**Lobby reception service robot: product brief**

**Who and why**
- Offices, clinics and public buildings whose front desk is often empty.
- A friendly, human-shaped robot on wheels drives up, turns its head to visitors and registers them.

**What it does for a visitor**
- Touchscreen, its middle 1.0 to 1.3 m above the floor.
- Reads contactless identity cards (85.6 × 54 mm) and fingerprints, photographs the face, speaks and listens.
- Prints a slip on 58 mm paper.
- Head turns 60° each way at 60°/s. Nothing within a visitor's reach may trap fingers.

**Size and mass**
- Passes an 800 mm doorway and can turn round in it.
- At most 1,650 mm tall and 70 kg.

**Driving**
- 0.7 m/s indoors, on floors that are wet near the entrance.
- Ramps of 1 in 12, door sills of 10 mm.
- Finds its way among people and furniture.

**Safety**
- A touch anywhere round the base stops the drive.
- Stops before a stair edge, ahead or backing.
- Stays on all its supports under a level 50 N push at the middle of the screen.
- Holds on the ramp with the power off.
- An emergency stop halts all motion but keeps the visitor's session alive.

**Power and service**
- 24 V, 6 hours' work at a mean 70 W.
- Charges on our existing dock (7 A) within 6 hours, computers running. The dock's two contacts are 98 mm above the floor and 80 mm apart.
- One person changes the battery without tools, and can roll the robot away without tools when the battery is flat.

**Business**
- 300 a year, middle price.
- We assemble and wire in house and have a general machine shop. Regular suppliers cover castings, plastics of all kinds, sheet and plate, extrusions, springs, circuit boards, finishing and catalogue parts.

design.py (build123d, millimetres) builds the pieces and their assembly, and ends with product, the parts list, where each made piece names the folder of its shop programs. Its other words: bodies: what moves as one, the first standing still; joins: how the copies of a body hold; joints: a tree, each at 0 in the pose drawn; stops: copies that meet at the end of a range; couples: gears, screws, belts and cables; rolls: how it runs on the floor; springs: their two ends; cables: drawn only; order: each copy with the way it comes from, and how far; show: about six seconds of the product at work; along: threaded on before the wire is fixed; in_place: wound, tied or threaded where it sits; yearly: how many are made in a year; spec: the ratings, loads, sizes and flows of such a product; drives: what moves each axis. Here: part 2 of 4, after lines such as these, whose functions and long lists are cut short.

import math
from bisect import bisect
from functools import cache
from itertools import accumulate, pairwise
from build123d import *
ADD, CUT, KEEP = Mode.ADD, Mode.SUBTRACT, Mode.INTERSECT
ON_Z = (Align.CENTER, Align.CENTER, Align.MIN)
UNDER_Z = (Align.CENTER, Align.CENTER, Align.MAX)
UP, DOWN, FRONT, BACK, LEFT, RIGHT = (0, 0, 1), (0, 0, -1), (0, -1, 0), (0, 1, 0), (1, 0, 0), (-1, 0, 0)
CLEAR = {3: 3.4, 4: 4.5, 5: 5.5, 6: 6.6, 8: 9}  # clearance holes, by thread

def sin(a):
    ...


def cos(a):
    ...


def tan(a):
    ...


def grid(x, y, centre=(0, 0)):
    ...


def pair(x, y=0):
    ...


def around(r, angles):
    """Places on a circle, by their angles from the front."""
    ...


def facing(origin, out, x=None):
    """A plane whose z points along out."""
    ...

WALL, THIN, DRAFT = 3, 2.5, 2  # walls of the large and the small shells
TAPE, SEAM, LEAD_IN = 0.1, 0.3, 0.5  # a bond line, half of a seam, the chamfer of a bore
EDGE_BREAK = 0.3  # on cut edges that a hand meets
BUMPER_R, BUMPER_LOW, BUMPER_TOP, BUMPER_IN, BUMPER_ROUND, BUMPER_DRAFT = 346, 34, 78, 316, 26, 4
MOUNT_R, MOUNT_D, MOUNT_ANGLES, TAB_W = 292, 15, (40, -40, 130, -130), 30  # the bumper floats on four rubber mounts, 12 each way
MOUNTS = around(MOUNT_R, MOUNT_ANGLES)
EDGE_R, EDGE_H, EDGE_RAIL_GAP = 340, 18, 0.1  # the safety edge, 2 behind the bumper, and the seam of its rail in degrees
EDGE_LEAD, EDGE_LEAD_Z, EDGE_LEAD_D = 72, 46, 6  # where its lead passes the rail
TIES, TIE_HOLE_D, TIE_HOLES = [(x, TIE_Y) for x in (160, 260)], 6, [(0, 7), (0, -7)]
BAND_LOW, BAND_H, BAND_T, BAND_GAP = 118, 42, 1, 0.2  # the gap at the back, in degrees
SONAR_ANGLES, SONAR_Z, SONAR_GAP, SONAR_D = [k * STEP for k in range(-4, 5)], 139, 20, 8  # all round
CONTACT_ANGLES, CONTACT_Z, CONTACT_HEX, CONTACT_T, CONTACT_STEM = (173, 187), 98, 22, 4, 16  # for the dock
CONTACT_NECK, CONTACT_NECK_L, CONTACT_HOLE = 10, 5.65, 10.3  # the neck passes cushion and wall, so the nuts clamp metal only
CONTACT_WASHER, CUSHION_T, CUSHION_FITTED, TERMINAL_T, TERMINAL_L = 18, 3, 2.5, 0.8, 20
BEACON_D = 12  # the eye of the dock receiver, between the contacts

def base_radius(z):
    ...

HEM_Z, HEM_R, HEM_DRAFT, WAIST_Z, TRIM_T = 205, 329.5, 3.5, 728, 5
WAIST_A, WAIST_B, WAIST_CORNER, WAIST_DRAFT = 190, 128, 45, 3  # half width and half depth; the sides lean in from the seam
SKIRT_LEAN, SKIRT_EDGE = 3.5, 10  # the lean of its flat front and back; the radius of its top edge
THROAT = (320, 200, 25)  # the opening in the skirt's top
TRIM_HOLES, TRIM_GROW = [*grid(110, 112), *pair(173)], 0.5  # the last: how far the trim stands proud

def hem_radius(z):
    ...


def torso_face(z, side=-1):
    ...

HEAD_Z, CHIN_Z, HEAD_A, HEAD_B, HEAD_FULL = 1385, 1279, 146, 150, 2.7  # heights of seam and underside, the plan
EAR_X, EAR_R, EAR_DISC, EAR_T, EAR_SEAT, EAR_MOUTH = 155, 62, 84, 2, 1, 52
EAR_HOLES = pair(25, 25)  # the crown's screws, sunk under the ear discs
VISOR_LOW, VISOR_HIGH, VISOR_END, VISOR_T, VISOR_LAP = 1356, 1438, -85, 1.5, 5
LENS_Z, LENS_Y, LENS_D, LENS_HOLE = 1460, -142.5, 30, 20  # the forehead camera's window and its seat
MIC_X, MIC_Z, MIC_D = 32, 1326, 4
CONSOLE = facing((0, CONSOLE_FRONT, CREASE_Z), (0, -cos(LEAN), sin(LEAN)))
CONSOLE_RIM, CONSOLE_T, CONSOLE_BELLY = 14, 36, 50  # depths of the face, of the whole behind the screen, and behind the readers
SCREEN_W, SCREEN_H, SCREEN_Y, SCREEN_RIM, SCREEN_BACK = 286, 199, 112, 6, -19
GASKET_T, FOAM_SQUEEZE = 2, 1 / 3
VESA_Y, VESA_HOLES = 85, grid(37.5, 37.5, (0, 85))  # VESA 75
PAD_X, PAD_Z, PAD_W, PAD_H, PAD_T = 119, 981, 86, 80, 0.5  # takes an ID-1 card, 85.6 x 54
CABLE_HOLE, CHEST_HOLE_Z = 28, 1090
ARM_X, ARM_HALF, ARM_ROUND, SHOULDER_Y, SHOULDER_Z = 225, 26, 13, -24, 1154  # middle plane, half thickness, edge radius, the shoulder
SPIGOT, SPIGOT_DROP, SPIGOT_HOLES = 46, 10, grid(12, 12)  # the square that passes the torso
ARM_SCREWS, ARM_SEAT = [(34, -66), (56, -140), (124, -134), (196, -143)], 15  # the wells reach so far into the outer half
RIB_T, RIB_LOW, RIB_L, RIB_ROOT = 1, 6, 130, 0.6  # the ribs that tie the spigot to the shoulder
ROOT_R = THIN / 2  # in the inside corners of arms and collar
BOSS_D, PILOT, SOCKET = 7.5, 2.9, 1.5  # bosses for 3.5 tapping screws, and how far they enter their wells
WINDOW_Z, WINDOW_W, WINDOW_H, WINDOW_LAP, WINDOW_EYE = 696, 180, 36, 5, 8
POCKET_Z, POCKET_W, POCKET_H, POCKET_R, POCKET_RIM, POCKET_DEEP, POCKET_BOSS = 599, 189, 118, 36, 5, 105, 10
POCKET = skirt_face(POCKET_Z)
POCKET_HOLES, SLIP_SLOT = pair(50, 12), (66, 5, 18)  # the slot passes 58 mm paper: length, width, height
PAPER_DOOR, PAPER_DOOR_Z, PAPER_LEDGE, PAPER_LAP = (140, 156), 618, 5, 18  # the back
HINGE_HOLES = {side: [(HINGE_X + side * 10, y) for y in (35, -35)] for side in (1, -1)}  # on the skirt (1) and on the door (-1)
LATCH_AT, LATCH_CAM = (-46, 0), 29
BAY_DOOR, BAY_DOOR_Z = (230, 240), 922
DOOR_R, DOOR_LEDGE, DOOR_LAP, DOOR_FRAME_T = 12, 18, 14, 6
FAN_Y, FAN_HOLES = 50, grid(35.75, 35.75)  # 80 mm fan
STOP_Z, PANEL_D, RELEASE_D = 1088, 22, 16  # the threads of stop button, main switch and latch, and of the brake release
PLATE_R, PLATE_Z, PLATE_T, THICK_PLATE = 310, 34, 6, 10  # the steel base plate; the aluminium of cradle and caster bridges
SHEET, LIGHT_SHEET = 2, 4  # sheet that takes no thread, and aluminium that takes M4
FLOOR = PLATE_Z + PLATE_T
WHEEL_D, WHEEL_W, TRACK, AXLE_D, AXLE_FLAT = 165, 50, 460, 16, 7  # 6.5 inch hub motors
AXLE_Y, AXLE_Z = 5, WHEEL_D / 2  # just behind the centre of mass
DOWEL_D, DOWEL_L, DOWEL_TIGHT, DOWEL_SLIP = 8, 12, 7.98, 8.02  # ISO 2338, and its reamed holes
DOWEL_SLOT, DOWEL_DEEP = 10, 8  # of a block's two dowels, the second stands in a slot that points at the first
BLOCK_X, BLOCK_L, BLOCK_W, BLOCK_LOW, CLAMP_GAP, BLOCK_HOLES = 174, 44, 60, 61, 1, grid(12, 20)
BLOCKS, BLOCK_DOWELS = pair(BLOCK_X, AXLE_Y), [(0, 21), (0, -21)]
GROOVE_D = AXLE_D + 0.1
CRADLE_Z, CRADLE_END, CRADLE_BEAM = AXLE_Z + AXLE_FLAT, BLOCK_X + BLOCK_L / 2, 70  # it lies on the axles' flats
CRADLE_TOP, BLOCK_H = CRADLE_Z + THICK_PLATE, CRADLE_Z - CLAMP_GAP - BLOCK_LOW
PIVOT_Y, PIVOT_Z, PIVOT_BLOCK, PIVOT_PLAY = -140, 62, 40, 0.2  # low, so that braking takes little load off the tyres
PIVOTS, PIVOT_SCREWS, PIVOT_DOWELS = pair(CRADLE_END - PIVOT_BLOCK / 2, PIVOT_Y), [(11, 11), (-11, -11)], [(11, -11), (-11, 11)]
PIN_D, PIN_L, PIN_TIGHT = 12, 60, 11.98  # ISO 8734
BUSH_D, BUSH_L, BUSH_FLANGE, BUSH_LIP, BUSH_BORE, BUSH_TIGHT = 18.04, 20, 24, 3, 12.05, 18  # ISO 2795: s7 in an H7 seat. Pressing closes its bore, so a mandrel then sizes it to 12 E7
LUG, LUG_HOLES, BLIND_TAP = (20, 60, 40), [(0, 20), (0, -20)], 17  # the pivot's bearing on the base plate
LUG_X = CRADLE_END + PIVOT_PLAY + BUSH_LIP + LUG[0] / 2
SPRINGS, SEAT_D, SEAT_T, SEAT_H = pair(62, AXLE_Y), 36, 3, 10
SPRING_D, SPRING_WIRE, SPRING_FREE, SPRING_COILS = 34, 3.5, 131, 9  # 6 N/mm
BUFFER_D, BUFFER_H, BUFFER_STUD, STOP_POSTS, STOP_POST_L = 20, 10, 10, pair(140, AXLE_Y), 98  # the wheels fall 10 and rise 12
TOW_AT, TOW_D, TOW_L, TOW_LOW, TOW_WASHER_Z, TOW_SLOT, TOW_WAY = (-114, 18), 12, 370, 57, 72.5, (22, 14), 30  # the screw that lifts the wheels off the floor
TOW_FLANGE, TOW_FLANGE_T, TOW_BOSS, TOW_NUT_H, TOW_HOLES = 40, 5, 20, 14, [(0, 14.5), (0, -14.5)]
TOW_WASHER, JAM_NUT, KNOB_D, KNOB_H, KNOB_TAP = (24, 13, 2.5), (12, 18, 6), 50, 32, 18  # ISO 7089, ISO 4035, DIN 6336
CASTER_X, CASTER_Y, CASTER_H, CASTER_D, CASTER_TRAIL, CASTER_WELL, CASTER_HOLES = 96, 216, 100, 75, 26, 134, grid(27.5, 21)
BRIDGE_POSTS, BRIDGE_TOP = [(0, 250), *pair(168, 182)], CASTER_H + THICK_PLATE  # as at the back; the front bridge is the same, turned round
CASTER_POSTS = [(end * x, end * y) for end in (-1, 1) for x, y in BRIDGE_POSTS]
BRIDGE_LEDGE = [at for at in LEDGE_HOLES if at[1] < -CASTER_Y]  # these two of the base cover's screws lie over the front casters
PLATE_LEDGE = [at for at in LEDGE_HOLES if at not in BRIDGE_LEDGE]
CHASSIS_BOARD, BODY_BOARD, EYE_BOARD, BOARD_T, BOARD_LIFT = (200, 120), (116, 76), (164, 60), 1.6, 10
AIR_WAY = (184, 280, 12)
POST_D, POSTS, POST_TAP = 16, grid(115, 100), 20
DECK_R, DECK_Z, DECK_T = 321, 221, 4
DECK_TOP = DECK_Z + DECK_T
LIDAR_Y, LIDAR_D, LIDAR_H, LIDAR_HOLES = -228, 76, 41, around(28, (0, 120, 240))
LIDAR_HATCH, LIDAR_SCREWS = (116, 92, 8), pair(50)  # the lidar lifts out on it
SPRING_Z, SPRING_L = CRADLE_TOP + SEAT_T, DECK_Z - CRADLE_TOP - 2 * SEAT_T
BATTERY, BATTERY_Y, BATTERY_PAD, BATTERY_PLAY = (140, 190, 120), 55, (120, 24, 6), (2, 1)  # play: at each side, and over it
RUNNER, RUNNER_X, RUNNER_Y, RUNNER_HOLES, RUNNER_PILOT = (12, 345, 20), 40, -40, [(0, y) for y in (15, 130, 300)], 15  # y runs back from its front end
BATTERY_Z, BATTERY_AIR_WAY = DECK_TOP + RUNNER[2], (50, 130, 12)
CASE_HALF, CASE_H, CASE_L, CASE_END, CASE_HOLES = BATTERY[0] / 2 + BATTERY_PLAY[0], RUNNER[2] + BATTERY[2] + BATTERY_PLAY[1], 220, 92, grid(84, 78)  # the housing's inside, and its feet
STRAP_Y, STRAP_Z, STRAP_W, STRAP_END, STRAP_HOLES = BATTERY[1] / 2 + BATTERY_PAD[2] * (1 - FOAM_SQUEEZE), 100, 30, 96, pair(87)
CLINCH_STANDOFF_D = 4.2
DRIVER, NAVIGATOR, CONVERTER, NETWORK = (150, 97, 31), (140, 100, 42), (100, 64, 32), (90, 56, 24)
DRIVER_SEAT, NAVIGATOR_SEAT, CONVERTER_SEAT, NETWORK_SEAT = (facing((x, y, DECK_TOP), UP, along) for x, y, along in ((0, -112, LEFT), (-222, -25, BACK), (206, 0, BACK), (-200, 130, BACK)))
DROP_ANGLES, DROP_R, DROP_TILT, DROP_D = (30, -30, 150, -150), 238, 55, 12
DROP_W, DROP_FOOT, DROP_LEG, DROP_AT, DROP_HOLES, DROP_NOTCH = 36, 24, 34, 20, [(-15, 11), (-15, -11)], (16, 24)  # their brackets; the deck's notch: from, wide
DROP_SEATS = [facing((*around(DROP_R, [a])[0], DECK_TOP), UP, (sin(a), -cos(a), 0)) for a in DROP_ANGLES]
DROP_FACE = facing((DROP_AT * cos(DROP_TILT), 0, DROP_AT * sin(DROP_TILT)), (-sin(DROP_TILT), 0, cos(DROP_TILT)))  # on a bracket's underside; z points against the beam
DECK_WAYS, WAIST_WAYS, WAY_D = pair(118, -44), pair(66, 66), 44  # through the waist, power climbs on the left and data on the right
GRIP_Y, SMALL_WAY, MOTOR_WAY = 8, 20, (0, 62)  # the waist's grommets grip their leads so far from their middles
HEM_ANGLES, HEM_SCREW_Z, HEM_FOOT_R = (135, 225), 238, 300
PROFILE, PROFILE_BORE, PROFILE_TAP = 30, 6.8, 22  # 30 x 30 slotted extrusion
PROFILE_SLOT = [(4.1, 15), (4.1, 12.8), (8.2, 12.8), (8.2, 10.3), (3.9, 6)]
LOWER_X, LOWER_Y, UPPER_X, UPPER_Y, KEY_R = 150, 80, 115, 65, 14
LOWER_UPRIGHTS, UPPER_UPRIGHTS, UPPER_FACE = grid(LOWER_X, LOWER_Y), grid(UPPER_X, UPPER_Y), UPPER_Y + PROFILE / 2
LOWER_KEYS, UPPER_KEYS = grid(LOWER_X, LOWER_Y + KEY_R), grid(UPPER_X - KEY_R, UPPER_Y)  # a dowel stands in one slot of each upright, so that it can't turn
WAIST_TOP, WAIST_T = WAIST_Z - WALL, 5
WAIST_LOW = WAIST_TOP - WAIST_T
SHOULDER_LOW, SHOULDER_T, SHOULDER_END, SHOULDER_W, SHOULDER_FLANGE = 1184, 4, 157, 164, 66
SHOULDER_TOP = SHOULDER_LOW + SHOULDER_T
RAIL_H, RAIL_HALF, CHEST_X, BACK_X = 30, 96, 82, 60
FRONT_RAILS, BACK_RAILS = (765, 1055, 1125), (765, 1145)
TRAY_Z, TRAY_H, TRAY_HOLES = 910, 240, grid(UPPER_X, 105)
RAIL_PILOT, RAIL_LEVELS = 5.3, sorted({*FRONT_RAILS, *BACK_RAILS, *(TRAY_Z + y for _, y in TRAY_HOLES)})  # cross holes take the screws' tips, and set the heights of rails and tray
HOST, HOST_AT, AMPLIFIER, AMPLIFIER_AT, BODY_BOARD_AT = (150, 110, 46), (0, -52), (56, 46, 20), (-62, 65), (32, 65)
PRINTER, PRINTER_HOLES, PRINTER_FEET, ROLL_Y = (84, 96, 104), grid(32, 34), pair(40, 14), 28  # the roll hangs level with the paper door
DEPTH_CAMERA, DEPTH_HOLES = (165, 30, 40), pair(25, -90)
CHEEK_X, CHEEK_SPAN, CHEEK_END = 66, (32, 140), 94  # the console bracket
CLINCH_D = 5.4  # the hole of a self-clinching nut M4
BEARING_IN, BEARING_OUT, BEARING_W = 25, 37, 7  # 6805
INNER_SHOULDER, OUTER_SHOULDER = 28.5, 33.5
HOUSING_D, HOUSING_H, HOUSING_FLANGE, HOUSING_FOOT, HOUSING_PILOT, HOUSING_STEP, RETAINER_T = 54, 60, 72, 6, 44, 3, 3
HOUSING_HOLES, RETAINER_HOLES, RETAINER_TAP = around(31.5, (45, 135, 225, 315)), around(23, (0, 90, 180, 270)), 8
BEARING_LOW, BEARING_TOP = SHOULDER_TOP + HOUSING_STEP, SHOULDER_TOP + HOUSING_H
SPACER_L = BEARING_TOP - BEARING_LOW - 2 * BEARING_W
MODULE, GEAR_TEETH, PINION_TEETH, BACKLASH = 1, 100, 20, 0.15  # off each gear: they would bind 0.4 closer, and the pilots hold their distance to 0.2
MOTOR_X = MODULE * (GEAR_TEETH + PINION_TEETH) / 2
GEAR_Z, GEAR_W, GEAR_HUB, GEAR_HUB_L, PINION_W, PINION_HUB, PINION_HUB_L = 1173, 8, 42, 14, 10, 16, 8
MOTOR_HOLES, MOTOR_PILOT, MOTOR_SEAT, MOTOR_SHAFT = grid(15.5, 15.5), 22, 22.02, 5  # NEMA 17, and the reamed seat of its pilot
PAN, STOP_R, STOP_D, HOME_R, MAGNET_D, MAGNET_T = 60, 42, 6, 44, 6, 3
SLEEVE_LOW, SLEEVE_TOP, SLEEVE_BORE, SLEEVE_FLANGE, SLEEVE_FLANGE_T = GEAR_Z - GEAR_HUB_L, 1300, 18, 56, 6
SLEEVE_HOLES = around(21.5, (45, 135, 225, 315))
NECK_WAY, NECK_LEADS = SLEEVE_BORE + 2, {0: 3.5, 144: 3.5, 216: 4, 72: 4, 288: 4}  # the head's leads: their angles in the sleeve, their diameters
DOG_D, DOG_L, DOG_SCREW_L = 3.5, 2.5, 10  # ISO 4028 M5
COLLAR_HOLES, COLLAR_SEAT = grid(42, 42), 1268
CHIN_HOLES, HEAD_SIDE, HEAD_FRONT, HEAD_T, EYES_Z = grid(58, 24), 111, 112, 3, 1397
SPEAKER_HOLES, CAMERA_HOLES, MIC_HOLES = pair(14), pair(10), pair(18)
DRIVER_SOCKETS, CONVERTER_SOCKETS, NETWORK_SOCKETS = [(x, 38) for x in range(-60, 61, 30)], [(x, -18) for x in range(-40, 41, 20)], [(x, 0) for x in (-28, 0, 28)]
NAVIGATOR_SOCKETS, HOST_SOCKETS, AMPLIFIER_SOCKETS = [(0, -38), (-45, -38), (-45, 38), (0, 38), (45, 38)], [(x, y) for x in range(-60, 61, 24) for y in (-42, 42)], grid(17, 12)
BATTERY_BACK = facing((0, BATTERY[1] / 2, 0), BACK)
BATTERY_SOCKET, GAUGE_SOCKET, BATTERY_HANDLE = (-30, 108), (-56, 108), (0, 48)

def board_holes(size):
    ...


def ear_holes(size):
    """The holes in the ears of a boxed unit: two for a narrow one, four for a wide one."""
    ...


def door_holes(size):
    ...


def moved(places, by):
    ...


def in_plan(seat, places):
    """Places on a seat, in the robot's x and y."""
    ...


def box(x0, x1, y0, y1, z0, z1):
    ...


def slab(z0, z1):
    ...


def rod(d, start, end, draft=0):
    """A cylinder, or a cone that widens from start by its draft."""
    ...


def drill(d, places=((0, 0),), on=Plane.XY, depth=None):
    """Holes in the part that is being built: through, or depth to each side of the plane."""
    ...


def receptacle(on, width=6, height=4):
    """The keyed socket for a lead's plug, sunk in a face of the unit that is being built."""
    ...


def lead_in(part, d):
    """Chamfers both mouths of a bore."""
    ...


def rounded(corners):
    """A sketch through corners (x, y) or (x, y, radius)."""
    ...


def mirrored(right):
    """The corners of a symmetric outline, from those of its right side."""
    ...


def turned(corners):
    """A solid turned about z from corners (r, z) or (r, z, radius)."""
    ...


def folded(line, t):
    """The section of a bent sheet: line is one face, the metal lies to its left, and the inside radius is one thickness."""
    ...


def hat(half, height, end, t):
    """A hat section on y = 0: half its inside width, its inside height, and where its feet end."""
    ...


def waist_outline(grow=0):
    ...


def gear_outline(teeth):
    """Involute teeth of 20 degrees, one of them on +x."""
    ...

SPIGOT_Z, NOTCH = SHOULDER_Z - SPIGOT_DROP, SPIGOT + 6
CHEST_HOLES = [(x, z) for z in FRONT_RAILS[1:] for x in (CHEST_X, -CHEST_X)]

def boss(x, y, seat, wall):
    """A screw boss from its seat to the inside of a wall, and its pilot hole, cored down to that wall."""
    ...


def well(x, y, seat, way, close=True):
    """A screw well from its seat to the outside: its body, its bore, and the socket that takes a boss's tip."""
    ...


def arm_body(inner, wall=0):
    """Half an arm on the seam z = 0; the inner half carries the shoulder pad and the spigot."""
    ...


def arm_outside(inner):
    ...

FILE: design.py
def spigot_ribs():
    """Four ribs that cross at the bosses of the spigot's inserts."""
    end = ARM_X - SHOULDER_END
    with BuildPart() as ribs:
        for x, y in SPIGOT_HOLES[::3]:
            for at, size in (((x, 0), (RIB_T, RIB_L)), ((0, y - SPIGOT_DROP), (RIB_L, RIB_T))):
                with BuildSketch(Plane.XY.offset(RIB_LOW)), Locations(at):
                    Rectangle(*size)
                extrude(amount=end - RIB_LOW, taper=-1)
        add([rod(10, (x, y, end - 10), (x, y, end), 1) for x, y in moved(SPIGOT_HOLES, (0, -SPIGOT_DROP))])
        fillet([e for e in ribs.edges() if e.bounding_box().size.Z > end / 2 and math.hypot(e.center().X, e.center().Y + SPIGOT_DROP) < SPIGOT / 2], ROOT_R)
    return ribs.part


@cache
def arm_room(inner):
    with BuildPart() as room:
        add([arm_body(inner, THIN), slab(-60, 0)])
        for x, y in ARM_SCREWS:
            body, hole = well(x, y, -ARM_SEAT, 1)[::2] if inner else boss(x, y, ARM_SEAT, ARM_HALF - THIN)
            add(body, mode=CUT)
            if inner:
                fillet(room.edges(Select.NEW), ROOT_R)
            add(hole)
        if inner:
            add(spigot_ribs(), mode=CUT)
            fillet(room.edges(Select.NEW), RIB_ROOT)
    return room.part


def arm_half(inner, mirror_it):
    with BuildPart() as half:
        add(arm_outside(inner))
        add(arm_room(inner), mode=CUT)
        if mirror_it:
            mirror(about=Plane.XY, mode=Mode.REPLACE)
    return half.part


def make_left_arm_inner():
    return arm_half(True, False)


def make_left_arm_outer():
    return arm_half(False, True)


def make_right_arm_inner():
    return arm_half(True, True)


def make_right_arm_outer():
    return arm_half(False, False)


SPRUE_AT = (0, -20, -POCKET_DEEP - POCKET_BOSS)


def pocket_cup(wall=0, past=0):
    grow = past * tan(4) - POCKET_RIM - wall
    with BuildPart() as cup:
        with BuildSketch(Plane.XY.offset(past)):
            RectangleRounded(POCKET_W + 2 * grow, POCKET_H + 2 * grow, POCKET_R + grow)
        extrude(amount=-(POCKET_DEEP + past - wall), taper=4)
        fillet(cup.faces().sort_by(Axis.Z)[0].edges(), 20 - wall)
    return cup.part


@cache
def pocket_outside():
    with BuildPart() as outside:
        with BuildSketch():
            RectangleRounded(POCKET_W, POCKET_H, POCKET_R)
        extrude(amount=THIN, taper=DRAFT)
        add(pocket_cup())
        for x, y in POCKET_HOLES:
            add(rod(BOSS_D, (x, y, -POCKET_DEEP - POCKET_BOSS), (x, y, 1 - POCKET_DEEP), 1))
            drill(PILOT, [(x, y)], Plane.XY.offset(-POCKET_DEEP - POCKET_BOSS), POCKET_BOSS)
        add(rod(4, SPRUE_AT, (*SPRUE_AT[:2], 1 - POCKET_DEEP), 2))  # a stub, which takes the sprue
        with BuildSketch(Plane.XY.offset(-POCKET_DEEP)), Locations((0, SLIP_SLOT[2])):
            SlotOverall(*SLIP_SLOT[:2])
        extrude(amount=2 * THIN, mode=CUT)
    return outside.part


def make_pocket():
    with BuildPart() as pocket:
        add(pocket_outside())
        add(pocket_cup(THIN, 5), mode=CUT)
    return pocket.part


# ---------------------------------------------------------------- pieces cut from plastic sheet

def panel(width, height, r, t, opening=None):
    with BuildPart() as piece:
        with BuildSketch():
            RectangleRounded(width, height, r)
            if opening:
                RectangleRounded(*opening, mode=CUT)
        extrude(amount=t)
    return piece.part


def make_sensor_band():
    r = base_radius(BAND_LOW) + TAPE
    with BuildPart() as band:
        with BuildSketch(Plane.YZ.rotated((0, 0, BAND_GAP / 2))), Locations((r + BAND_T / 2, BAND_H / 2)):
            Rectangle(BAND_T, BAND_H)
        revolve(axis=Axis.Z, revolution_arc=360 - BAND_GAP)
        for angle in SONAR_ANGLES:
            x, y = around(r, [angle])[0]
            drill(SONAR_D + 0.5, [(0, SONAR_GAP / 2), (0, -SONAR_GAP / 2)], facing((x, y, SONAR_Z - BAND_LOW), (x, y, 0)), 4)
    return band.part


def make_depth_window():
    with BuildPart() as window:
        add(panel(WINDOW_W, WINDOW_H, 6, VISOR_T))
        drill(WINDOW_EYE)  # for the camera's middle lens
    return window.part


def make_card_pad():
    return panel(PAD_W, PAD_H, 3, PAD_T)


def make_screen_gasket():
    return panel(SCREEN_W + 2 * SCREEN_RIM, SCREEN_H + 2 * SCREEN_RIM, 6, GASKET_T, (SCREEN_W + 1, SCREEN_H + 1, 5))


def make_battery_pad():
    return panel(*BATTERY_PAD[:2], 3, BATTERY_PAD[2])


def make_seam_strip():
    return panel(20, 350, 3, WALL)


def make_camera_window():
    with BuildPart() as window:
        Cylinder(LENS_D / 2, VISOR_T, align=ON_Z)
    return window.part


def make_ear_disc():
    with BuildPart() as disc:
        with BuildSketch():
            Circle(EAR_DISC / 2)
            for ring in range(1, 5):
                with PolarLocations(5.5 * ring, 6 * ring):
                    Circle(1.1, mode=CUT)
        extrude(amount=EAR_T)
        drill(7.2, EAR_HOLES)
    return disc.part


def door_frame(size, ledge, lap, inserts):
    with BuildPart() as frame:
        add(panel(size[0] + 2 * lap, size[1] + 2 * lap, DOOR_R, DOOR_FRAME_T, (size[0] - 2 * ledge, size[1] - 2 * ledge, 8)))
        drill(5, inserts)  # for M4 inserts
    return frame.part


def make_bay_frame():
    return door_frame(BAY_DOOR, DOOR_LEDGE, DOOR_LAP, door_holes(BAY_DOOR))


def make_paper_frame():
    return door_frame(PAPER_DOOR, PAPER_LEDGE, PAPER_LAP, HINGE_HOLES[1])


def make_bay_door():
    with BuildPart() as door:
        with BuildSketch():
            RectangleRounded(BAY_DOOR[0] - 1.5, BAY_DOOR[1] - 1.5, DOOR_R)
            for y in range(-28, 29, 8):  # the fan's outlet
                with Locations((0, FAN_Y + y)):
                    SlotOverall(round(2 * math.sqrt(37 ** 2 - y ** 2)), 4, mode=CUT)
            with Locations((0, -72)), GridLocations(76, 9, 2, 4):  # its inlet
                SlotOverall(64, 4, mode=CUT)
        extrude(amount=WALL)
        drill(CLEAR[4], [*door_holes(BAY_DOOR), *moved(FAN_HOLES, (0, FAN_Y))])
    return door.part


def make_paper_door():
    with BuildPart() as door:
        add(panel(PAPER_DOOR[0] - 1.5, PAPER_DOOR[1] - 1.5, DOOR_R, WALL))
        drill(CLEAR[4], HINGE_HOLES[-1])
        drill(PANEL_D + 0.5, [LATCH_AT])
    return door.part


# ---------------------------------------------------------------- chassis

AXLE_BOLTS, AXLE_DOWELS, TIP_SCREWS, TIP_DOWELS, LUG_SCREWS = ([hole for at in places for hole in moved(holes, at)] for places, holes in (
    (BLOCKS, BLOCK_HOLES), (BLOCKS, BLOCK_DOWELS), (PIVOTS, PIVOT_SCREWS), (PIVOTS, PIVOT_DOWELS), (pair(LUG_X, PIVOT_Y), LUG_HOLES)))


def make_base_plate():
    with BuildPart() as plate:
        with BuildSketch():
            Circle(PLATE_R)
            RectangleRounded(*AIR_WAY, mode=CUT)
            with Locations(*pair(TRACK / 2, AXLE_Y)):
                RectangleRounded(WHEEL_W + 14, WHEEL_D + 5, 12, mode=CUT)
            with Locations(*grid(CASTER_X, CASTER_Y)):
                Circle(CASTER_WELL / 2, mode=CUT)
        extrude(amount=PLATE_T)
        drill(TOW_WAY, [TOW_AT])
        chamfer(plate.edges().filter_by(Plane.XY), EDGE_BREAK)
        drill(CLEAR[8], [*POSTS, *CASTER_POSTS, *LUG_SCREWS])
        drill(8, BLOCKS)
        drill(4, [*PLATE_LEDGE, *MOUNTS])
        drill(TIE_HOLE_D, [hole for at in TIES for hole in moved(TIE_HOLES, at)])
    return plate.part


def make_edge_rail():
    """A hoop, stitch welded round the base plate, that backs the safety edge over its whole height."""
    with BuildPart() as rail:
        with BuildSketch(Plane.YZ.rotated((0, 0, EDGE_RAIL_GAP / 2))), Locations((PLATE_R + SHEET / 2, EDGE_H / 2)):
            Rectangle(SHEET, EDGE_H)
        revolve(axis=Axis.Z, revolution_arc=360 - EDGE_RAIL_GAP)
        x, y = around(PLATE_R, [EDGE_LEAD])[0]
        drill(EDGE_LEAD_D, on=facing((x, y, EDGE_LEAD_Z - PLATE_Z), (x, y, 0)), depth=2 * SHEET)
    return rail.part


def make_cradle():
    """One plate for both wheels, so that they rise together and steady the robot sideways."""
    inner, tip, front, back = CRADLE_END - PIVOT_BLOCK, PIVOT_Y - PIVOT_BLOCK / 2, AXLE_Y - CRADLE_BEAM / 2, AXLE_Y + CRADLE_BEAM / 2
    with BuildPart() as cradle:
        with BuildSketch():
            add(rounded(mirrored([(inner, front, 12), (inner, tip, 5), (CRADLE_END, tip, 5), (CRADLE_END, back, 5)])))
            with Locations(TOW_AT):
                SlotOverall(*TOW_SLOT, rotation=90, mode=CUT)
        extrude(amount=THICK_PLATE)
        drill(CLEAR[8], [*AXLE_BOLTS, *TIP_SCREWS])
        drill(DOWEL_TIGHT, [*AXLE_DOWELS, *TIP_DOWELS])
        drill(5, SPRINGS)
    return cradle.part


def slot_outline(dowels):
    """The slot for the second of two dowels."""
    (x0, y0), (x1, y1) = dowels
    with BuildSketch() as slot, Locations((x1, y1)):
        SlotOverall(DOWEL_SLOT, DOWEL_SLIP, rotation=math.degrees(math.atan2(y1 - y0, x1 - x0)))
    return slot.sketch


def dowel_slot(dowels, top):
    """That slot, in the top of the part that is being built."""
    extrude(Pos(0, 0, top) * slot_outline(dowels), DOWEL_DEEP, dir=DOWN, mode=CUT)


def make_axle_block():
    """The axle lies in the groove and stands 1 proud of it, so the bolts squeeze its flat against the cradle."""
    with BuildPart() as block:
        with BuildSketch(Plane.YZ) as side:
            with Locations((0, BLOCK_H / 2)):
                Rectangle(BLOCK_W, BLOCK_H)
            with Locations((0, AXLE_Z - AXLE_D / 2 - BLOCK_LOW)):
                SlotOverall(2 * GROOVE_D, GROOVE_D, rotation=90, align=(Align.MIN, Align.CENTER), mode=CUT)
            chamfer(side.sketch_local.vertices().group_by(Axis.Y)[-1].sort_by(Axis.X)[1:3], 2 * LEAD_IN)
        extrude(amount=BLOCK_L / 2, both=True)
        drill(8, BLOCK_HOLES)
        drill(DOWEL_SLIP, BLOCK_DOWELS[:1])
        dowel_slot(BLOCK_DOWELS, BLOCK_H)
    return block.part


def blind_threads(places, on=Plane.XY, depth=BLIND_TAP):
    """M8, in the part that is being built."""
    drill(8, places, on, depth)
    drill(6.8, places, on, depth + 5)


def make_pivot_block():
    """Hangs under the tip of the cradle's arm; z = 0 is its top."""
    with BuildPart() as block:
        Box(PIVOT_BLOCK, PIVOT_BLOCK, PIVOT_BLOCK, align=UNDER_Z)
        drill(PIN_TIGHT, [(0, PIVOT_Z - CRADLE_Z)], Plane.YZ)
        lead_in(block, PIN_TIGHT)
        drill(DOWEL_SLIP, PIVOT_DOWELS[:1], depth=DOWEL_L - 2)
        dowel_slot(PIVOT_DOWELS, 0)
        blind_threads(PIVOT_SCREWS)
    return block.part


def make_pivot_lug():
    """It finds its line on the cradle's pin before its screws are tightened."""
    with BuildPart() as lug:
        Box(*LUG, align=ON_Z)
        drill(BUSH_TIGHT, [(0, PIVOT_Z - FLOOR)], Plane.YZ)
        lead_in(lug, BUSH_TIGHT)
        blind_threads(LUG_HOLES)
    return lug.part


def make_spring_seat():
    r, bore = SPRING_D / 2 - SPRING_WIRE - 0.5, CLEAR[5] / 2
    with BuildPart() as seat:
        add(turned([(bore, 0), (SEAT_D / 2, 0), (SEAT_D / 2, SEAT_T), (r, SEAT_T), (r, SEAT_H - 1), (r - 1, SEAT_H), (bore, SEAT_H)]))
    return seat.part


def make_tow_nut():
    """Stands on the deck, z = 0, with its pilot in it."""
    boss, flange, bore = TOW_BOSS / 2, TOW_FLANGE / 2, TOW_D / 2
    with BuildPart() as piece:
        add(turned([(bore, -DECK_T), (boss - LEAD_IN, -DECK_T), (boss, LEAD_IN - DECK_T), (boss, 0), (flange, 0), (flange, TOW_FLANGE_T), (boss, TOW_FLANGE_T),
                    (boss, TOW_NUT_H - LEAD_IN), (boss - LEAD_IN, TOW_NUT_H), (bore, TOW_NUT_H)]))
        drill(CLEAR[4], TOW_HOLES)
    return piece.part


def make_caster_bridge():
    """Carries two casters; y runs outward from the robot's axis. At the front its ears carry two of the base cover's standoffs."""
    ears = [(-x, -y) for x, y in BRIDGE_LEDGE]
    with BuildPart() as bridge:
        with BuildSketch():
            add(rounded(mirrored([(130, 182, 20), (150, 168, 20), (182, 168, 10), (182, 192, 20), (116, 292, 10), (90, 292, 10), (66, 264, 20)])))
        extrude(amount=THICK_PLATE)
        drill(CLEAR[8], BRIDGE_POSTS)
        drill(6, [hole for at in pair(CASTER_X, CASTER_Y) for hole in moved(CASTER_HOLES, at)])
        drill(4, ears)
    return bridge.part


def tube(outside, inside, length):
    with BuildPart() as piece:
        with BuildSketch():
            Circle(outside / 2)
            Circle(inside / 2, mode=CUT)
        extrude(amount=length)
    return piece.part


def spacer(outside, inside, length):
    with BuildPart() as piece:
        add(tube(outside, inside, length))
        chamfer(piece.edges().filter_by(GeomType.CIRCLE), 0.3)
    return piece.part


def make_wheel_spring():
    return tube(SPRING_D, SPRING_D - 2 * SPRING_WIRE, SPRING_L)


def tapped_post(length):
    with BuildPart() as piece:
        Cylinder(POST_D / 2, length, align=ON_Z)
        chamfer(piece.edges().filter_by(GeomType.CIRCLE), 0.5)
        for z in (0, length):
            blind_threads([(0, 0)], Plane.XY.offset(z), POST_TAP)
    return piece.part


def make_deck_post():
    return tapped_post(DECK_Z - FLOOR)


def make_caster_post():
    return tapped_post(CASTER_H - FLOOR)


def make_stop_post():
    return tapped_post(STOP_POST_L)


def make_battery_runner():
    """Its bevelled end leads the pack up from the sill."""
    width, length, height = RUNNER
    with BuildPart() as runner:
        with BuildSketch(Plane.YZ):
            add(rounded([(0, 0), (length, 0), (length - height, height), (0, height)]))
        extrude(amount=width / 2, both=True)
        drill(PILOT, RUNNER_HOLES, depth=RUNNER_PILOT)
    return runner.part


def make_battery_housing():
    """A tunnel round the pack. At each end a strap lies in two notches, on ears that are bent out of the walls."""
    root, wall = STRAP_Y - 2 * SHEET, Plane.YZ.offset(CASE_HALF)
    with BuildPart() as housing:
        with BuildSketch(Plane.XZ):
            add(hat(CASE_HALF, CASE_H, CASE_END, SHEET))
        extrude(amount=CASE_L / 2)
        with BuildSketch(wall), Locations((SHEET - root, STRAP_Z)):
            RectangleRounded(CASE_L, STRAP_W + 2 * SHEET, 0.9, align=(Align.MAX, Align.CENTER))
        extrude(amount=SHEET, mode=CUT)
        with BuildSketch(Plane.XY.offset(STRAP_Z)):
            add(folded([(CASE_HALF, 2 * SHEET - root), (CASE_HALF, -STRAP_Y), (STRAP_END, -STRAP_Y)], SHEET))
        extrude(amount=STRAP_W / 2, both=True)
        split(bisect_by=Plane.YZ)
        mirror(about=Plane.YZ)
        mirror(about=Plane.XZ)
        drill(CLEAR[4], CASE_HOLES, depth=2 * SHEET)
        drill(CLINCH_D, moved(STRAP_HOLES, (0, STRAP_Z)), Plane.XZ)
        drill(CLINCH_STANDOFF_D, [(y, x) for x, y in board_holes(CHASSIS_BOARD)], Plane.XY.offset(CASE_H), 2 * SHEET)
    return housing.part


def make_battery_strap():
    with BuildPart() as strap:
        add(panel(2 * STRAP_END, STRAP_W, 4, LIGHT_SHEET))
        drill(CLEAR[4], STRAP_HOLES)
    return strap.part


def make_charge_contact():
    """z = 0 is the back of its head, which a spanner holds."""
    face, neck, shoulder, tip = CONTACT_HEX / 2 - 1, CONTACT_NECK / 2, -CONTACT_NECK_L, -CONTACT_NECK_L - CONTACT_STEM
    with BuildPart() as contact:
        with BuildSketch():
            RegularPolygon(CONTACT_HEX / 2, 6, major_radius=False)
        extrude(amount=CONTACT_T)
        add(turned([(0, 0), (face + 2 * CONTACT_T, 0), (face, CONTACT_T), (0, CONTACT_T)]), mode=KEEP)
        add(turned([(0, tip), (2.3, tip), (3, tip + 0.7), (3, shoulder - 2), (2.3, shoulder - 2), (2.3, shoulder), (neck, shoulder), (neck, 0), (0, 0)]))
    return contact.part


def board(size):
    with BuildPart() as pcb:
        add(panel(*size, 3, BOARD_T))
        drill(3.2, board_holes(size))
    return pcb.part


def make_chassis_board():
    return board(CHASSIS_BOARD)


def make_body_board():
    return board(BODY_BOARD)


def make_eye_board():
    return board(EYE_BOARD)


# ---------------------------------------------------------------- frame

DECK_UNITS = [at for seat, size in ((DRIVER_SEAT, DRIVER), (NAVIGATOR_SEAT, NAVIGATOR), (CONVERTER_SEAT, CONVERTER), (NETWORK_SEAT, NETWORK)) for at in in_plan(seat, ear_holes(size))]
CHASSIS_HOLES, DROP_SCREWS = board_holes(CHASSIS_BOARD), [at for seat in DROP_SEATS for at in in_plan(seat, DROP_HOLES)]
RUNNERS, CASE_SCREWS = pair(RUNNER_X, RUNNER_Y), moved(CASE_HOLES, (0, BATTERY_Y))
RUNNER_SCREWS = [hole for at in RUNNERS for hole in moved(RUNNER_HOLES, at)]


def make_deck():
    with BuildPart() as deck:
        with BuildSketch():
            Circle(DECK_R)
            with Locations((0, BATTERY_Y + BATTERY_AIR_WAY[1] / 4)):
                RectangleRounded(*BATTERY_AIR_WAY, mode=CUT)
            for angle in DROP_ANGLES:  # for the drop sensors' beams
                with PolarLocations(DROP_R + DROP_NOTCH[0], 1, angle - 90):
                    SlotOverall(100, DROP_NOTCH[1], align=(Align.MIN, Align.CENTER), mode=CUT)
        extrude(amount=DECK_T)
        drill(WAY_D, DECK_WAYS)
        drill(LIDAR_D + 1, [(0, LIDAR_Y)])
        drill(TOW_BOSS + 0.3, [TOW_AT])
        drill(CLEAR[8], [*POSTS, *STOP_POSTS, *LOWER_UPRIGHTS])
        drill(DOWEL_TIGHT, LOWER_KEYS)
        drill(4.2, RUNNER_SCREWS)
        drill(5, SPRINGS)
        drill(4, [*DECK_UNITS, *DROP_SCREWS, *CASE_SCREWS, *moved(TOW_HOLES, TOW_AT), *moved(LIDAR_SCREWS, (0, LIDAR_Y)), *around(HEM_FOOT_R, HEM_ANGLES)])
    return deck.part


def make_lidar_hatch():
    with BuildPart() as hatch:
        add(panel(*LIDAR_HATCH, LIGHT_SHEET))
        drill(SMALL_WAY)
        drill(CLEAR[3], LIDAR_HOLES)
        drill(CLEAR[4], LIDAR_SCREWS)
    return hatch.part

def make_drop_bracket():
    """Its x runs outward from the bend."""
    with BuildPart() as bracket:
        with BuildSketch(Plane.XZ):
            add(folded([(-DROP_FOOT, 0), (0, 0), (DROP_LEG * cos(DROP_TILT), DROP_LEG * sin(DROP_TILT))], SHEET))
        extrude(amount=DROP_W / 2, both=True)
        drill(CLEAR[4], DROP_HOLES)
        drill(DROP_D + 0.4, on=DROP_FACE, depth=2 * SHEET)
    return bracket.part


def make_hem_bracket():
    """Its x runs outward from the screw in the deck; its leg leans with the hem."""
    def wall(z):
        return (hem_radius(DECK_TOP + z) - WALL - 0.2 - HEM_FOOT_R, z)
    with BuildPart() as bracket:
        with BuildSketch(Plane.XZ):
            add(folded([(-9, 0), wall(0), wall(20)], SHEET))
        extrude(amount=8, both=True)
        drill(CLEAR[4])
        drill(CLINCH_D, on=facing((hem_radius(HEM_SCREW_Z) - HEM_FOOT_R, 0, HEM_SCREW_Z - DECK_TOP), (cos(HEM_DRAFT), 0, sin(HEM_DRAFT))), depth=8)
    return bracket.part


def upright(length):
    with BuildPart() as bar:
        with BuildSketch():
            RectangleRounded(PROFILE, PROFILE, 2)
            with PolarLocations(0, 4):
                add(rounded(mirrored(PROFILE_SLOT)), mode=CUT)
            Circle(PROFILE_BORE / 2, mode=CUT)
        extrude(amount=length)
        for z in (0, length):
            drill(8, on=Plane.XY.offset(z), depth=PROFILE_TAP)
    return bar.part


def make_lower_upright():
    return upright(WAIST_LOW - DECK_TOP)


def make_upper_upright():
    with BuildPart() as bar:
        add(upright(SHOULDER_LOW - WAIST_TOP))
        drill(RAIL_PILOT, [(0, z - WAIST_TOP) for z in RAIL_LEVELS], Plane.XZ, PROFILE / 2)
    return bar.part


def make_waist_plate():
    with BuildPart() as plate:
        with BuildSketch():
            add(waist_outline(-9))
            with Locations((0, -45)):  # air way
                RectangleRounded(150, 44, 12, mode=CUT)
        extrude(amount=WAIST_T)
        drill(WAY_D, WAIST_WAYS)
        drill(CLEAR[8], [*LOWER_UPRIGHTS, *UPPER_UPRIGHTS])
        drill(DOWEL_TIGHT, UPPER_KEYS)
        drill(CLEAR[3], DEPTH_HOLES)
        drill(4, [*TRIM_HOLES, *PRINTER_FEET])
    return plate.part


def make_waist_trim():
    """A bright ring that clamps the skirt to the waist plate."""
    with BuildPart() as trim:
        with BuildSketch():
            add(waist_outline(TRIM_GROW))
            RectangleRounded(*THROAT, mode=CUT)
        extrude(amount=TRIM_T)
        chamfer(trim.edges().filter_by(Plane.XY), EDGE_BREAK)
        drill(CLEAR[4], TRIM_HOLES)
    return trim.part


PRINTER_FACE = POCKET.offset(-POCKET_DEEP - POCKET_BOSS)
PRINTER_BRACKET = Pos(0, 0, WAIST_LOW)


def make_printer_bracket():
    """Hangs under the waist plate; the pocket is screwed to its front and the printer to its back."""
    face = Plane(PRINTER_BRACKET.inverse() * PRINTER_FACE.location)
    foot, knee = (face.from_local_coords((0, y)) for y in (-52, -face.origin.Z / cos(SKIRT_LEAN)))
    with BuildPart() as bracket:
        with BuildSketch(Plane.YZ):
            add(folded([(26, 0), (knee.Y, 0), (foot.Y, foot.Z)], SHEET))
        extrude(amount=62, both=True)
        with BuildSketch(face), Locations((0, SLIP_SLOT[2])):
            RectangleRounded(74, 16, 3)
        extrude(amount=-2 * SHEET, mode=CUT)
        drill(4.2, POCKET_HOLES, face, 4)
        drill(CLEAR[8], [SPRUE_AT[:2]], face, 4)  # clears the pocket's gate
        drill(CLEAR[3], PRINTER_HOLES, face, 4)
        drill(CLEAR[4], PRINTER_FEET, depth=4)
    return bracket.part


def make_shell_rail():
    """Spans two uprights, and backs a torso half with its web."""
    with BuildPart() as rail:
        with BuildSketch(Plane.XZ):
            add(hat(RAIL_HALF - LIGHT_SHEET, WAIST_B - WALL - TAPE - UPPER_FACE - LIGHT_SHEET, UPPER_X + 12, LIGHT_SHEET))
        extrude(amount=RAIL_H / 2, both=True)
        drill(CLEAR[5], pair(UPPER_X))
        drill(CLEAR[4], pair(CHEST_X))
        drill(4, pair(BACK_X))
    return rail.part


TRAY_UNITS = [*moved(ear_holes(HOST), HOST_AT), *moved([(y, x) for x, y in ear_holes(AMPLIFIER)], AMPLIFIER_AT)]


def make_board_tray():
    with BuildPart() as tray:
        add(panel(2 * UPPER_X + PROFILE, TRAY_H, 8, LIGHT_SHEET))
        drill(CLEAR[5], TRAY_HOLES)
        drill(4, TRAY_UNITS)
        drill(3, moved(board_holes(BODY_BOARD), BODY_BOARD_AT))
    return tray.part


def make_console_bracket():
    """A wedge: its web lies on the console's back, its flanges on the chest. Drawn in the console's axes."""
    chest = Plane(CONSOLE.location.inverse() * torso_face(0).location)
    low, high = CHEEK_SPAN
    foot, top = FRONT_RAILS[1] - 15, FRONT_RAILS[2] + 16
    bend = -CONSOLE_T - 2 * SHEET
    with BuildPart() as bracket:
        with BuildSketch(Plane.XZ.offset(-low)):
            add(folded(mirrored([(CHEEK_X, bend - 1), (CHEEK_X, -CONSOLE_T)]), SHEET))
        extrude(amount=low - high)
        knees = [chest.from_local_coords((0, z, 2 * SHEET + 1)) for z in (top, foot)]
        with BuildSketch(Plane.YZ.offset(CHEEK_X - SHEET)):
            add(rounded([(low, bend - 1), (high, bend - 1), *[(p.Y, p.Z) for p in knees]]))
        extrude(amount=SHEET)
        with BuildSketch(Plane(chest.from_local_coords((0, foot)), x_dir=LEFT, z_dir=-chest.y_dir)):
            add(folded([(CHEEK_X - SHEET, 2 * SHEET + 1), (CHEEK_X - SHEET, 0), (CHEEK_END, 0)], SHEET))
        extrude(amount=foot - top)
        mirror(about=Plane.YZ)
        drill(CLEAR[4], VESA_HOLES, Plane.XY.offset(-CONSOLE_T), 4)
        drill(CABLE_HOLE, [(0, VESA_Y)], Plane.XY.offset(-CONSOLE_T), 4)
        drill(CLINCH_D, CHEST_HOLES, chest, 4)
    return bracket.part


# ---------------------------------------------------------------- neck

SHOULDER_BOLTS = moved(SPIGOT_HOLES, (SHOULDER_Y, SPIGOT_Z))


def make_shoulder_plate():
    """Carries the neck on its top, z = 0, and an arm on each flange."""
    with BuildPart() as plate:
        with BuildSketch(Plane.XZ):
            add(folded(mirrored([(SHOULDER_END, -SHOULDER_FLANGE), (SHOULDER_END, 0)]), SHOULDER_T))
        extrude(amount=SHOULDER_W / 2, both=True)
        with BuildSketch():  # the stop screw meets this slot's ends just past the head's range
            SlotArc(Edge.make_circle(STOP_R, start_angle=177 - PAN, end_angle=183 + PAN), STOP_D + 1)
        extrude(amount=-SHOULDER_T, mode=CUT)
        drill(HOUSING_PILOT + 0.2)
        drill(MOTOR_SEAT, [(MOTOR_X, 0)])
        drill(CLEAR[3], moved(MOTOR_HOLES, (MOTOR_X, 0)))
        drill(CLEAR[8], UPPER_UPRIGHTS)
        drill(SMALL_WAY, [MOTOR_WAY])  # for the leads of motor and home switch
        drill(8, [(0, -HOME_R)])  # M8 x 1
        drill(4, [*HOUSING_HOLES, *COLLAR_HOLES])
        drill(CLEAR[4], moved(SHOULDER_BOLTS, (0, -SHOULDER_TOP)), Plane.YZ)
    return plate.part


def make_neck_housing():
    seat, pilot, flange, r = BEARING_OUT / 2, HOUSING_PILOT / 2, HOUSING_FLANGE / 2, HOUSING_D / 2
    top = HOUSING_H - 0.1  # the retainer bears on the bearing, not on the housing
    with BuildPart() as housing:
        add(turned([(OUTER_SHOULDER / 2, -SHOULDER_T), (pilot - 0.5, -SHOULDER_T), (pilot, 0.5 - SHOULDER_T), (pilot, 0), (flange, 0), (flange, HOUSING_FOOT), (r, HOUSING_FOOT),
                    (r, top), (seat + 0.5, top), (seat, top - 0.5), (seat, HOUSING_STEP), (OUTER_SHOULDER / 2, HOUSING_STEP)]))
        drill(CLEAR[4], HOUSING_HOLES)
        drill(3, RETAINER_HOLES, Plane.XY.offset(top), RETAINER_TAP)
        drill(2.5, RETAINER_HOLES, Plane.XY.offset(top), RETAINER_TAP + 3)
    return housing.part


def make_bearing_retainer():
    with BuildPart() as retainer:
        add(tube(HOUSING_D + 2, OUTER_SHOULDER, RETAINER_T))
        drill(CLEAR[3], RETAINER_HOLES)
    return retainer.part


def make_outer_spacer():
    return spacer(BEARING_OUT - 0.2, OUTER_SHOULDER, SPACER_L)


def make_inner_spacer():
    return spacer(INNER_SHOULDER, BEARING_IN + 0.2, SPACER_L)


def make_gear_spacer():
    return spacer(INNER_SHOULDER, BEARING_IN + 0.2, BEARING_LOW - GEAR_Z - GEAR_W - 0.2)  # short, so that the gear's screws find their holes


def make_neck_sleeve():
    """Hollow for the head's leads. z = 0 is its foot."""
    bore, seat, neck, flange = SLEEVE_BORE / 2, BEARING_IN / 2, INNER_SHOULDER / 2, SLEEVE_FLANGE / 2
    shoulder, top = BEARING_TOP - SLEEVE_LOW, SLEEVE_TOP - SLEEVE_LOW
    with BuildPart() as sleeve:
        add(turned([(bore, 0), (seat - 0.8, 0), (seat, 0.8), (seat, shoulder), (neck, shoulder), (neck, top - SLEEVE_FLANGE_T), (flange, top - SLEEVE_FLANGE_T), (flange, top), (bore, top)]))
        lead_in(sleeve, SLEEVE_BORE)
        drill(4, SLEEVE_HOLES, Plane.XY.offset(top), SLEEVE_FLANGE_T)
        drill(DOG_D, [(0, GEAR_HUB_L / 2)], Plane.XZ)  # for the dog points of the gear's screws
    return sleeve.part


def make_neck_gear():
    with BuildPart() as gear:
        extrude(gear_outline(GEAR_TEETH), GEAR_W)
        Cylinder(GEAR_HUB / 2, GEAR_HUB_L, align=UNDER_Z)
        drill(BEARING_IN)
        lead_in(gear, BEARING_IN)
        drill(STOP_D, [(-STOP_R, 0)])
        drill(MAGNET_D + 0.1, [(0, -HOME_R)], Plane.XY.offset(GEAR_W), MAGNET_T)  # the home magnet
        drill(5, [(0, -GEAR_HUB_L / 2)], Plane.XZ)
    return gear.part


def make_neck_pinion():
    with BuildPart() as pinion:
        extrude(gear_outline(PINION_TEETH), PINION_W)
        Cylinder(PINION_HUB / 2, PINION_HUB_L, align=UNDER_Z)
        drill(MOTOR_SHAFT)
        lead_in(pinion, MOTOR_SHAFT)
        add(rod(3, (0, 0, -PINION_HUB_L / 2), (PINION_HUB, 0, -PINION_HUB_L / 2)), mode=CUT)
    return pinion.part


def make_head_bracket():
    """Stands on the sleeve. Its sides carry the speakers and the crown, its front the eyes, the camera and the microphones."""
    ears, eyes, lens, mics = (z - SLEEVE_TOP for z in (HEAD_Z, EYES_Z, LENS_Z, MIC_Z))
    front = Plane.XZ.offset(HEAD_FRONT)
    with BuildPart() as bracket:
        with BuildSketch(Plane.XZ):
            add(folded(mirrored([(-HEAD_SIDE, ears + 34), (-HEAD_SIDE, 0)]), HEAD_T))
        extrude(amount=35, both=True)
        with BuildSketch(Plane.YZ):
            add(folded([(-HEAD_FRONT, 10), (-HEAD_FRONT, 0), (0, 0)], HEAD_T))
        extrude(amount=44, both=True)
        with BuildSketch(front):
            add(rounded(mirrored([(44, 10), (44, eyes - 55, 6), (84, eyes - 33, 6), (84, eyes + 32, 6), (16, eyes + 32, 6), (16, lens + 12, 6)])))
            with Locations((0, eyes)):
                RectangleRounded(90, 34, 8, mode=CUT)
        extrude(amount=-HEAD_T)
        drill(NECK_WAY)
        drill(CLEAR[4], SLEEVE_HOLES)
        drill(4.2, CHIN_HOLES)
        drill(3, moved(board_holes(EYE_BOARD), (0, eyes)), front)
        drill(CLEAR[3], [*moved(CAMERA_HOLES, (0, lens)), *moved(MIC_HOLES, (0, mics))], front)
        drill(8, [(0, lens), (0, mics)], front)  # for their leads
        drill(3, moved(EAR_HOLES, (0, ears)), Plane.YZ)
        drill(CLEAR[3], moved(SPEAKER_HOLES, (0, ears)), Plane.YZ)
        drill(8, [(0, ears - 16)], Plane.YZ)
    return bracket.part


# ---------------------------------------------------------------- bought units, to their catalogue sizes

def make_hub_stator():
    """z runs outward along the axle from the middle of the wheel; the flat faces +x."""
    end = BLOCK_X - BLOCK_L / 2 - 4 - TRACK / 2
    with BuildPart() as stator:
        add(turned([(4, end), (AXLE_D / 2, end), (AXLE_D / 2, -34), (11, -34), (11, -19), (52, -19), (52, 19), (0, 19), (0, end + 20), (4, end + 20)]))
        add(box(AXLE_FLAT, 12, -12, 12, end, -34), mode=CUT)
    return stator.part


def make_hub_rotor():
    with BuildPart() as rotor:
        add(turned([(11.05, -23), (56, -23), (60, -WHEEL_W / 2), (62, -WHEEL_W / 2), (62, WHEEL_W / 2), (58, WHEEL_W / 2), (52, 23), (0, 23), (0, 19.1), (52.1, 19.1), (52.1, -19.1), (11.05, -19.1)]))
    return rotor.part


def make_tyre():
    half, r = WHEEL_W / 2, WHEEL_D / 2
    grooves = [corner for z in (-9, 0, 9) for corner in ((r, z - 1), (r - 2, z - 1), (r - 2, z + 1), (r, z + 1))]
    with BuildPart() as tyre:
        add(turned([(62, -half), (r, -half, 11), *grooves, (r, half, 11), (62, half)]))
    return tyre.part


CASTER_AXLE = (0, CASTER_TRAIL, CASTER_D / 2 - CASTER_H)


def make_caster_plate():
    with BuildPart() as plate:
        add(Pos(0, 0, -3) * panel(70, 56, 6, 3))
        add(turned([(0, -3), (23, -3), (23, -10), (6, -10), (6, -14.2), (10, -14.2), (10, -17), (0, -17)]))
        drill(CLEAR[6], CASTER_HOLES)
    return plate.part


def make_caster_fork():
    _, y, z = CASTER_AXLE
    with BuildPart() as fork:
        with BuildSketch(Plane.YZ.offset(13.5), Plane.YZ.offset(-16)):
            add(rounded([(-16, -14), (18, -14), (y + 11, z - 9, 6), (y - 6, z - 9, 8)]))
        extrude(amount=2.5)
        add(turned([(6.05, -10.05), (25, -10.05), (25, -14.1), (6.05, -14.1)]))
        add(rod(8, (-18, y, z), (18, y, z)))
    return fork.part


def make_caster_wheel():
    r = CASTER_D / 2
    with BuildPart() as wheel:
        add(turned([(4.05, -13.4), (10, -13.4), (12, -8), (26, -8), (28, -12.5), (r, -12.5, 6), (r, 12.5, 6), (28, 12.5), (26, 8), (12, 8), (10, 13.4), (4.05, 13.4)]))
    return wheel.part


def make_battery():
    """Its sockets and its handle face the service opening."""
    with BuildPart() as pack:
        Box(*BATTERY, align=ON_Z)
        fillet(pack.edges(), 4)
        with Locations(BATTERY_BACK), Locations(BATTERY_SOCKET):
            Box(17, 9, 6, align=ON_Z)  # XT60 socket
        receptacle(BATTERY_BACK.shift_origin(BATTERY_BACK.from_local_coords(GAUGE_SOCKET)), 9)
        with BuildSketch(facing(BATTERY_BACK.from_local_coords(BATTERY_HANDLE), UP)):  # a webbing handle
            RectangleRounded(110, 70, 18)
            RectangleRounded(106, 66, 16, mode=CUT)
        extrude(amount=10, both=True)
    return pack.part


def boxed_unit(size, fins=0, sockets=()):
    """A case with a mounting ear at each end; sockets are (x, y) on its top."""
    length, width, height = size
    with BuildPart() as unit:
        add([panel(length + 26, width, 3, SHEET), panel(length, width, 3, height)])
        if fins:
            with Locations((0, 0, height)), GridLocations(8, 0, fins, 1):
                Box(4.5, width - 56, 6, align=UNDER_Z, mode=CUT)
        with Locations(*[(x, y, height) for x, y in sockets]):
            Box(13, 9, 3, align=ON_Z)
        drill(CLEAR[4], ear_holes(size))
    return unit.part


def make_wheel_driver():
    return boxed_unit(DRIVER, sockets=DRIVER_SOCKETS)


def make_navigator():
    return boxed_unit(NAVIGATOR, 15, NAVIGATOR_SOCKETS)


def make_converter():
    return boxed_unit(CONVERTER, sockets=CONVERTER_SOCKETS)


def make_network_switch():
    return boxed_unit(NETWORK, sockets=NETWORK_SOCKETS)


def make_host_computer():
    return boxed_unit(HOST, 17, HOST_SOCKETS)


def make_amplifier():
    return boxed_unit(AMPLIFIER, sockets=AMPLIFIER_SOCKETS)


def make_range_sensor():
    """z = 0 is the outside of the base cover."""
    with BuildPart() as sensor:
        with Locations((0, 0, -WALL - 0.2)):
            Box(18, 36, 12, align=UNDER_Z)
        add([rod(SONAR_D - 0.1, (0, y, -WALL - 1), (0, y, 1)) for y in (SONAR_GAP / 2, -SONAR_GAP / 2)])
        for y in (5, -5):  # the bus comes in and goes on
            receptacle(facing((0, y, -WALL - 12.2), DOWN))
    return sensor.part


def make_dock_receiver():
    """z = 0 is the outside of the base cover."""
    with BuildPart() as receiver:
        with Locations((0, 0, -WALL - 0.2)):
            Box(18, 24, 12, align=UNDER_Z)
        add(rod(BEACON_D - 0.1, (0, 0, -WALL - 1), (0, 0, 1)))
        receptacle(facing((0, 0, -WALL - 12.2), DOWN))
    return receiver.part


def make_safety_edge():
    """A hollow rubber profile, stuck with its whole back to the edge rail. It switches after 2 of squeeze, and cushions for 8 more."""
    back = PLATE_R + SHEET
    with BuildPart() as edge:
        with BuildSketch(Plane.XZ):
            add(rounded([(back, 0), (EDGE_R, 0, 6), (EDGE_R, EDGE_H, 6), (back, EDGE_H)]))
        revolve(axis=Axis.Z)  # its air chamber and contact strips are not drawn
    return edge.part


def make_bumper_mount():
    height = BUMPER_TOP - WALL - FLOOR
    with BuildPart() as mount:
        Cylinder(MOUNT_D / 2, height, align=ON_Z)
        Cylinder(2, STUD[4], align=UNDER_Z)
        drill(4, on=Plane.XY.offset(height), depth=7)
    return mount.part


def make_buffer():
    with BuildPart() as buffer:
        Cylinder(BUFFER_D / 2, BUFFER_H, align=ON_Z)
        Cylinder(4, BUFFER_STUD, align=UNDER_Z)
    return buffer.part


def dowel(d, length):
    with BuildPart() as piece:
        Cylinder(d / 2, length, align=ON_Z)
        chamfer(piece.edges().filter_by(GeomType.CIRCLE), d / 10)
    return piece.part


def make_pivot_bush():
    """z = 0 is the face of its flange."""
    r, bore = BUSH_D / 2, BUSH_BORE / 2
    with BuildPart() as bush:
        add(turned([(bore, 0), (BUSH_FLANGE / 2, 0), (BUSH_FLANGE / 2, BUSH_LIP), (r, BUSH_LIP), (r, BUSH_L - LEAD_IN), (r - LEAD_IN, BUSH_L), (bore, BUSH_L)]))
        lead_in(bush, BUSH_BORE)
    return bush.part


def make_tow_rod():
    with BuildPart() as piece:
        Cylinder(TOW_D / 2, TOW_L, align=UNDER_Z)
    return piece.part


def make_tow_knob():
    with BuildPart() as knob:
        with BuildSketch(Plane.XY.offset(KNOB_H)) as star:
            Circle(KNOB_D / 2)
            with PolarLocations(KNOB_D / 2 + 2, 7):
                Circle(7, mode=CUT)
            fillet(star.vertices(), 2)
        extrude(amount=-KNOB_H / 2)
        Cylinder(11, KNOB_H, align=ON_Z)
        drill(TOW_D, depth=KNOB_TAP)
    return knob.part


def make_thumb_screw():
    """DIN 464; its knurl is not drawn"""
    with BuildPart() as piece:
        add(turned([(0, -12), (1.6, -12), (2, -11.6), (2, 0), (4, 0, 0.5), (4, 6), (8, 6, 0.5), (8, 9.5, 0.5), (0, 9.5)]))
    return piece.part


def make_ring_terminal():
    """Its barrel points along -y."""
    with BuildPart() as terminal:
        with BuildSketch():
            Circle(6)
            Rectangle(5, TERMINAL_L - 8, align=(Align.CENTER, Align.MAX))
            Circle(3.2, mode=CUT)
        extrude(amount=TERMINAL_T)
        add(rod(5, (0, 9 - TERMINAL_L, 2), (0, -TERMINAL_L, 2)))
    return terminal.part


def barrel_sensor(d, below, above):
    with BuildPart() as sensor:
        add(rod(d, (0, 0, -below), (0, 0, above)))
        with BuildSketch():
            RegularPolygon((d + 5) / 2, 6, major_radius=False)
        extrude(amount=4)
    return sensor.part


def make_drop_sensor():
    return barrel_sensor(DROP_D, 10, 34)


def make_home_switch():
    return barrel_sensor(8, 5, 18)


def make_lidar():
    """Hangs head down, so that it scans through the slot under the hem."""
    r = LIDAR_D / 2
    with BuildPart() as lidar:
        add(turned([(0, 0), (r, 0), (r, -20), (r - 4, -21), (r - 2, -22), (r - 2, -LIDAR_H, 5), (0, -LIDAR_H)]))
        drill(3, LIDAR_HOLES, depth=7)
        receptacle(Plane.XY, 9)
    return lidar.part


def make_printer():
    """z = 0 is its mounting face; the roll lies behind."""
    width, height, depth = PRINTER
    with BuildPart() as printer:
        Box(width, height, depth - 50, align=UNDER_Z)
        with Locations((0, SLIP_SLOT[2])):
            Box(70, 12, POCKET_BOSS + 1, align=ON_Z)
            Box(62, 1.5, 2 * POCKET_BOSS + 2, mode=CUT)
        add([box(side * 31, side * 34, ROLL_Y - 16, ROLL_Y + 16, 50 - depth, 25 - depth) for side in (1, -1)])
        add(rod(80, (-29, ROLL_Y, 40 - depth), (29, ROLL_Y, 40 - depth)))
        drill(3, PRINTER_HOLES, depth=8)
        receptacle(facing((20, -height / 2, -27), FRONT), 9, 6)
        receptacle(facing((-width / 2, 0, -27), RIGHT), 9)
    return printer.part


def make_depth_camera():
    """z = 0 is the top of its foot; it looks toward -y."""
    width, height, depth = DEPTH_CAMERA
    middle = WINDOW_Z - WAIST_LOW
    with BuildPart() as camera:
        with BuildSketch(facing((0, 8, middle), FRONT)):
            RectangleRounded(width, height, 8)
        extrude(amount=depth)
        add([rod(14, (x, 8 - depth, middle), (x, 6.5 - depth, middle)) for x in (-40, 0, 36)])
        add(box(-32, 32, -8, 8, middle, 0))
        drill(3, [(x, 0) for x, _ in DEPTH_HOLES], depth=8)
        receptacle(facing((-width / 2, 8 - depth / 2, middle), RIGHT), 9)
    return camera.part


def make_touchscreen():
    """In the console's axes: cover glass in the window, the panel behind the gasket."""
    front = -WALL - GASKET_T * (1 - FOAM_SQUEEZE)
    with BuildPart() as screen:
        with BuildSketch(Plane.XY.offset(SCREEN_BACK)), Locations((0, SCREEN_Y)):
            RectangleRounded(SCREEN_W + 2 * SCREEN_RIM, SCREEN_H + 2 * SCREEN_RIM, 6)
        extrude(amount=front - SCREEN_BACK)
        with BuildSketch(Plane.XY.offset(front)), Locations((0, SCREEN_Y)):
            RectangleRounded(SCREEN_W - 0.6, SCREEN_H - 0.6, 5)
        extrude(amount=-front - 0.2)
        drill(4, VESA_HOLES, Plane.XY.offset(SCREEN_BACK), 8)
        for x, width in ((-5, 9), (5, 6)):
            receptacle(facing((x, VESA_Y + 5, SCREEN_BACK), DOWN), width)
    return screen.part
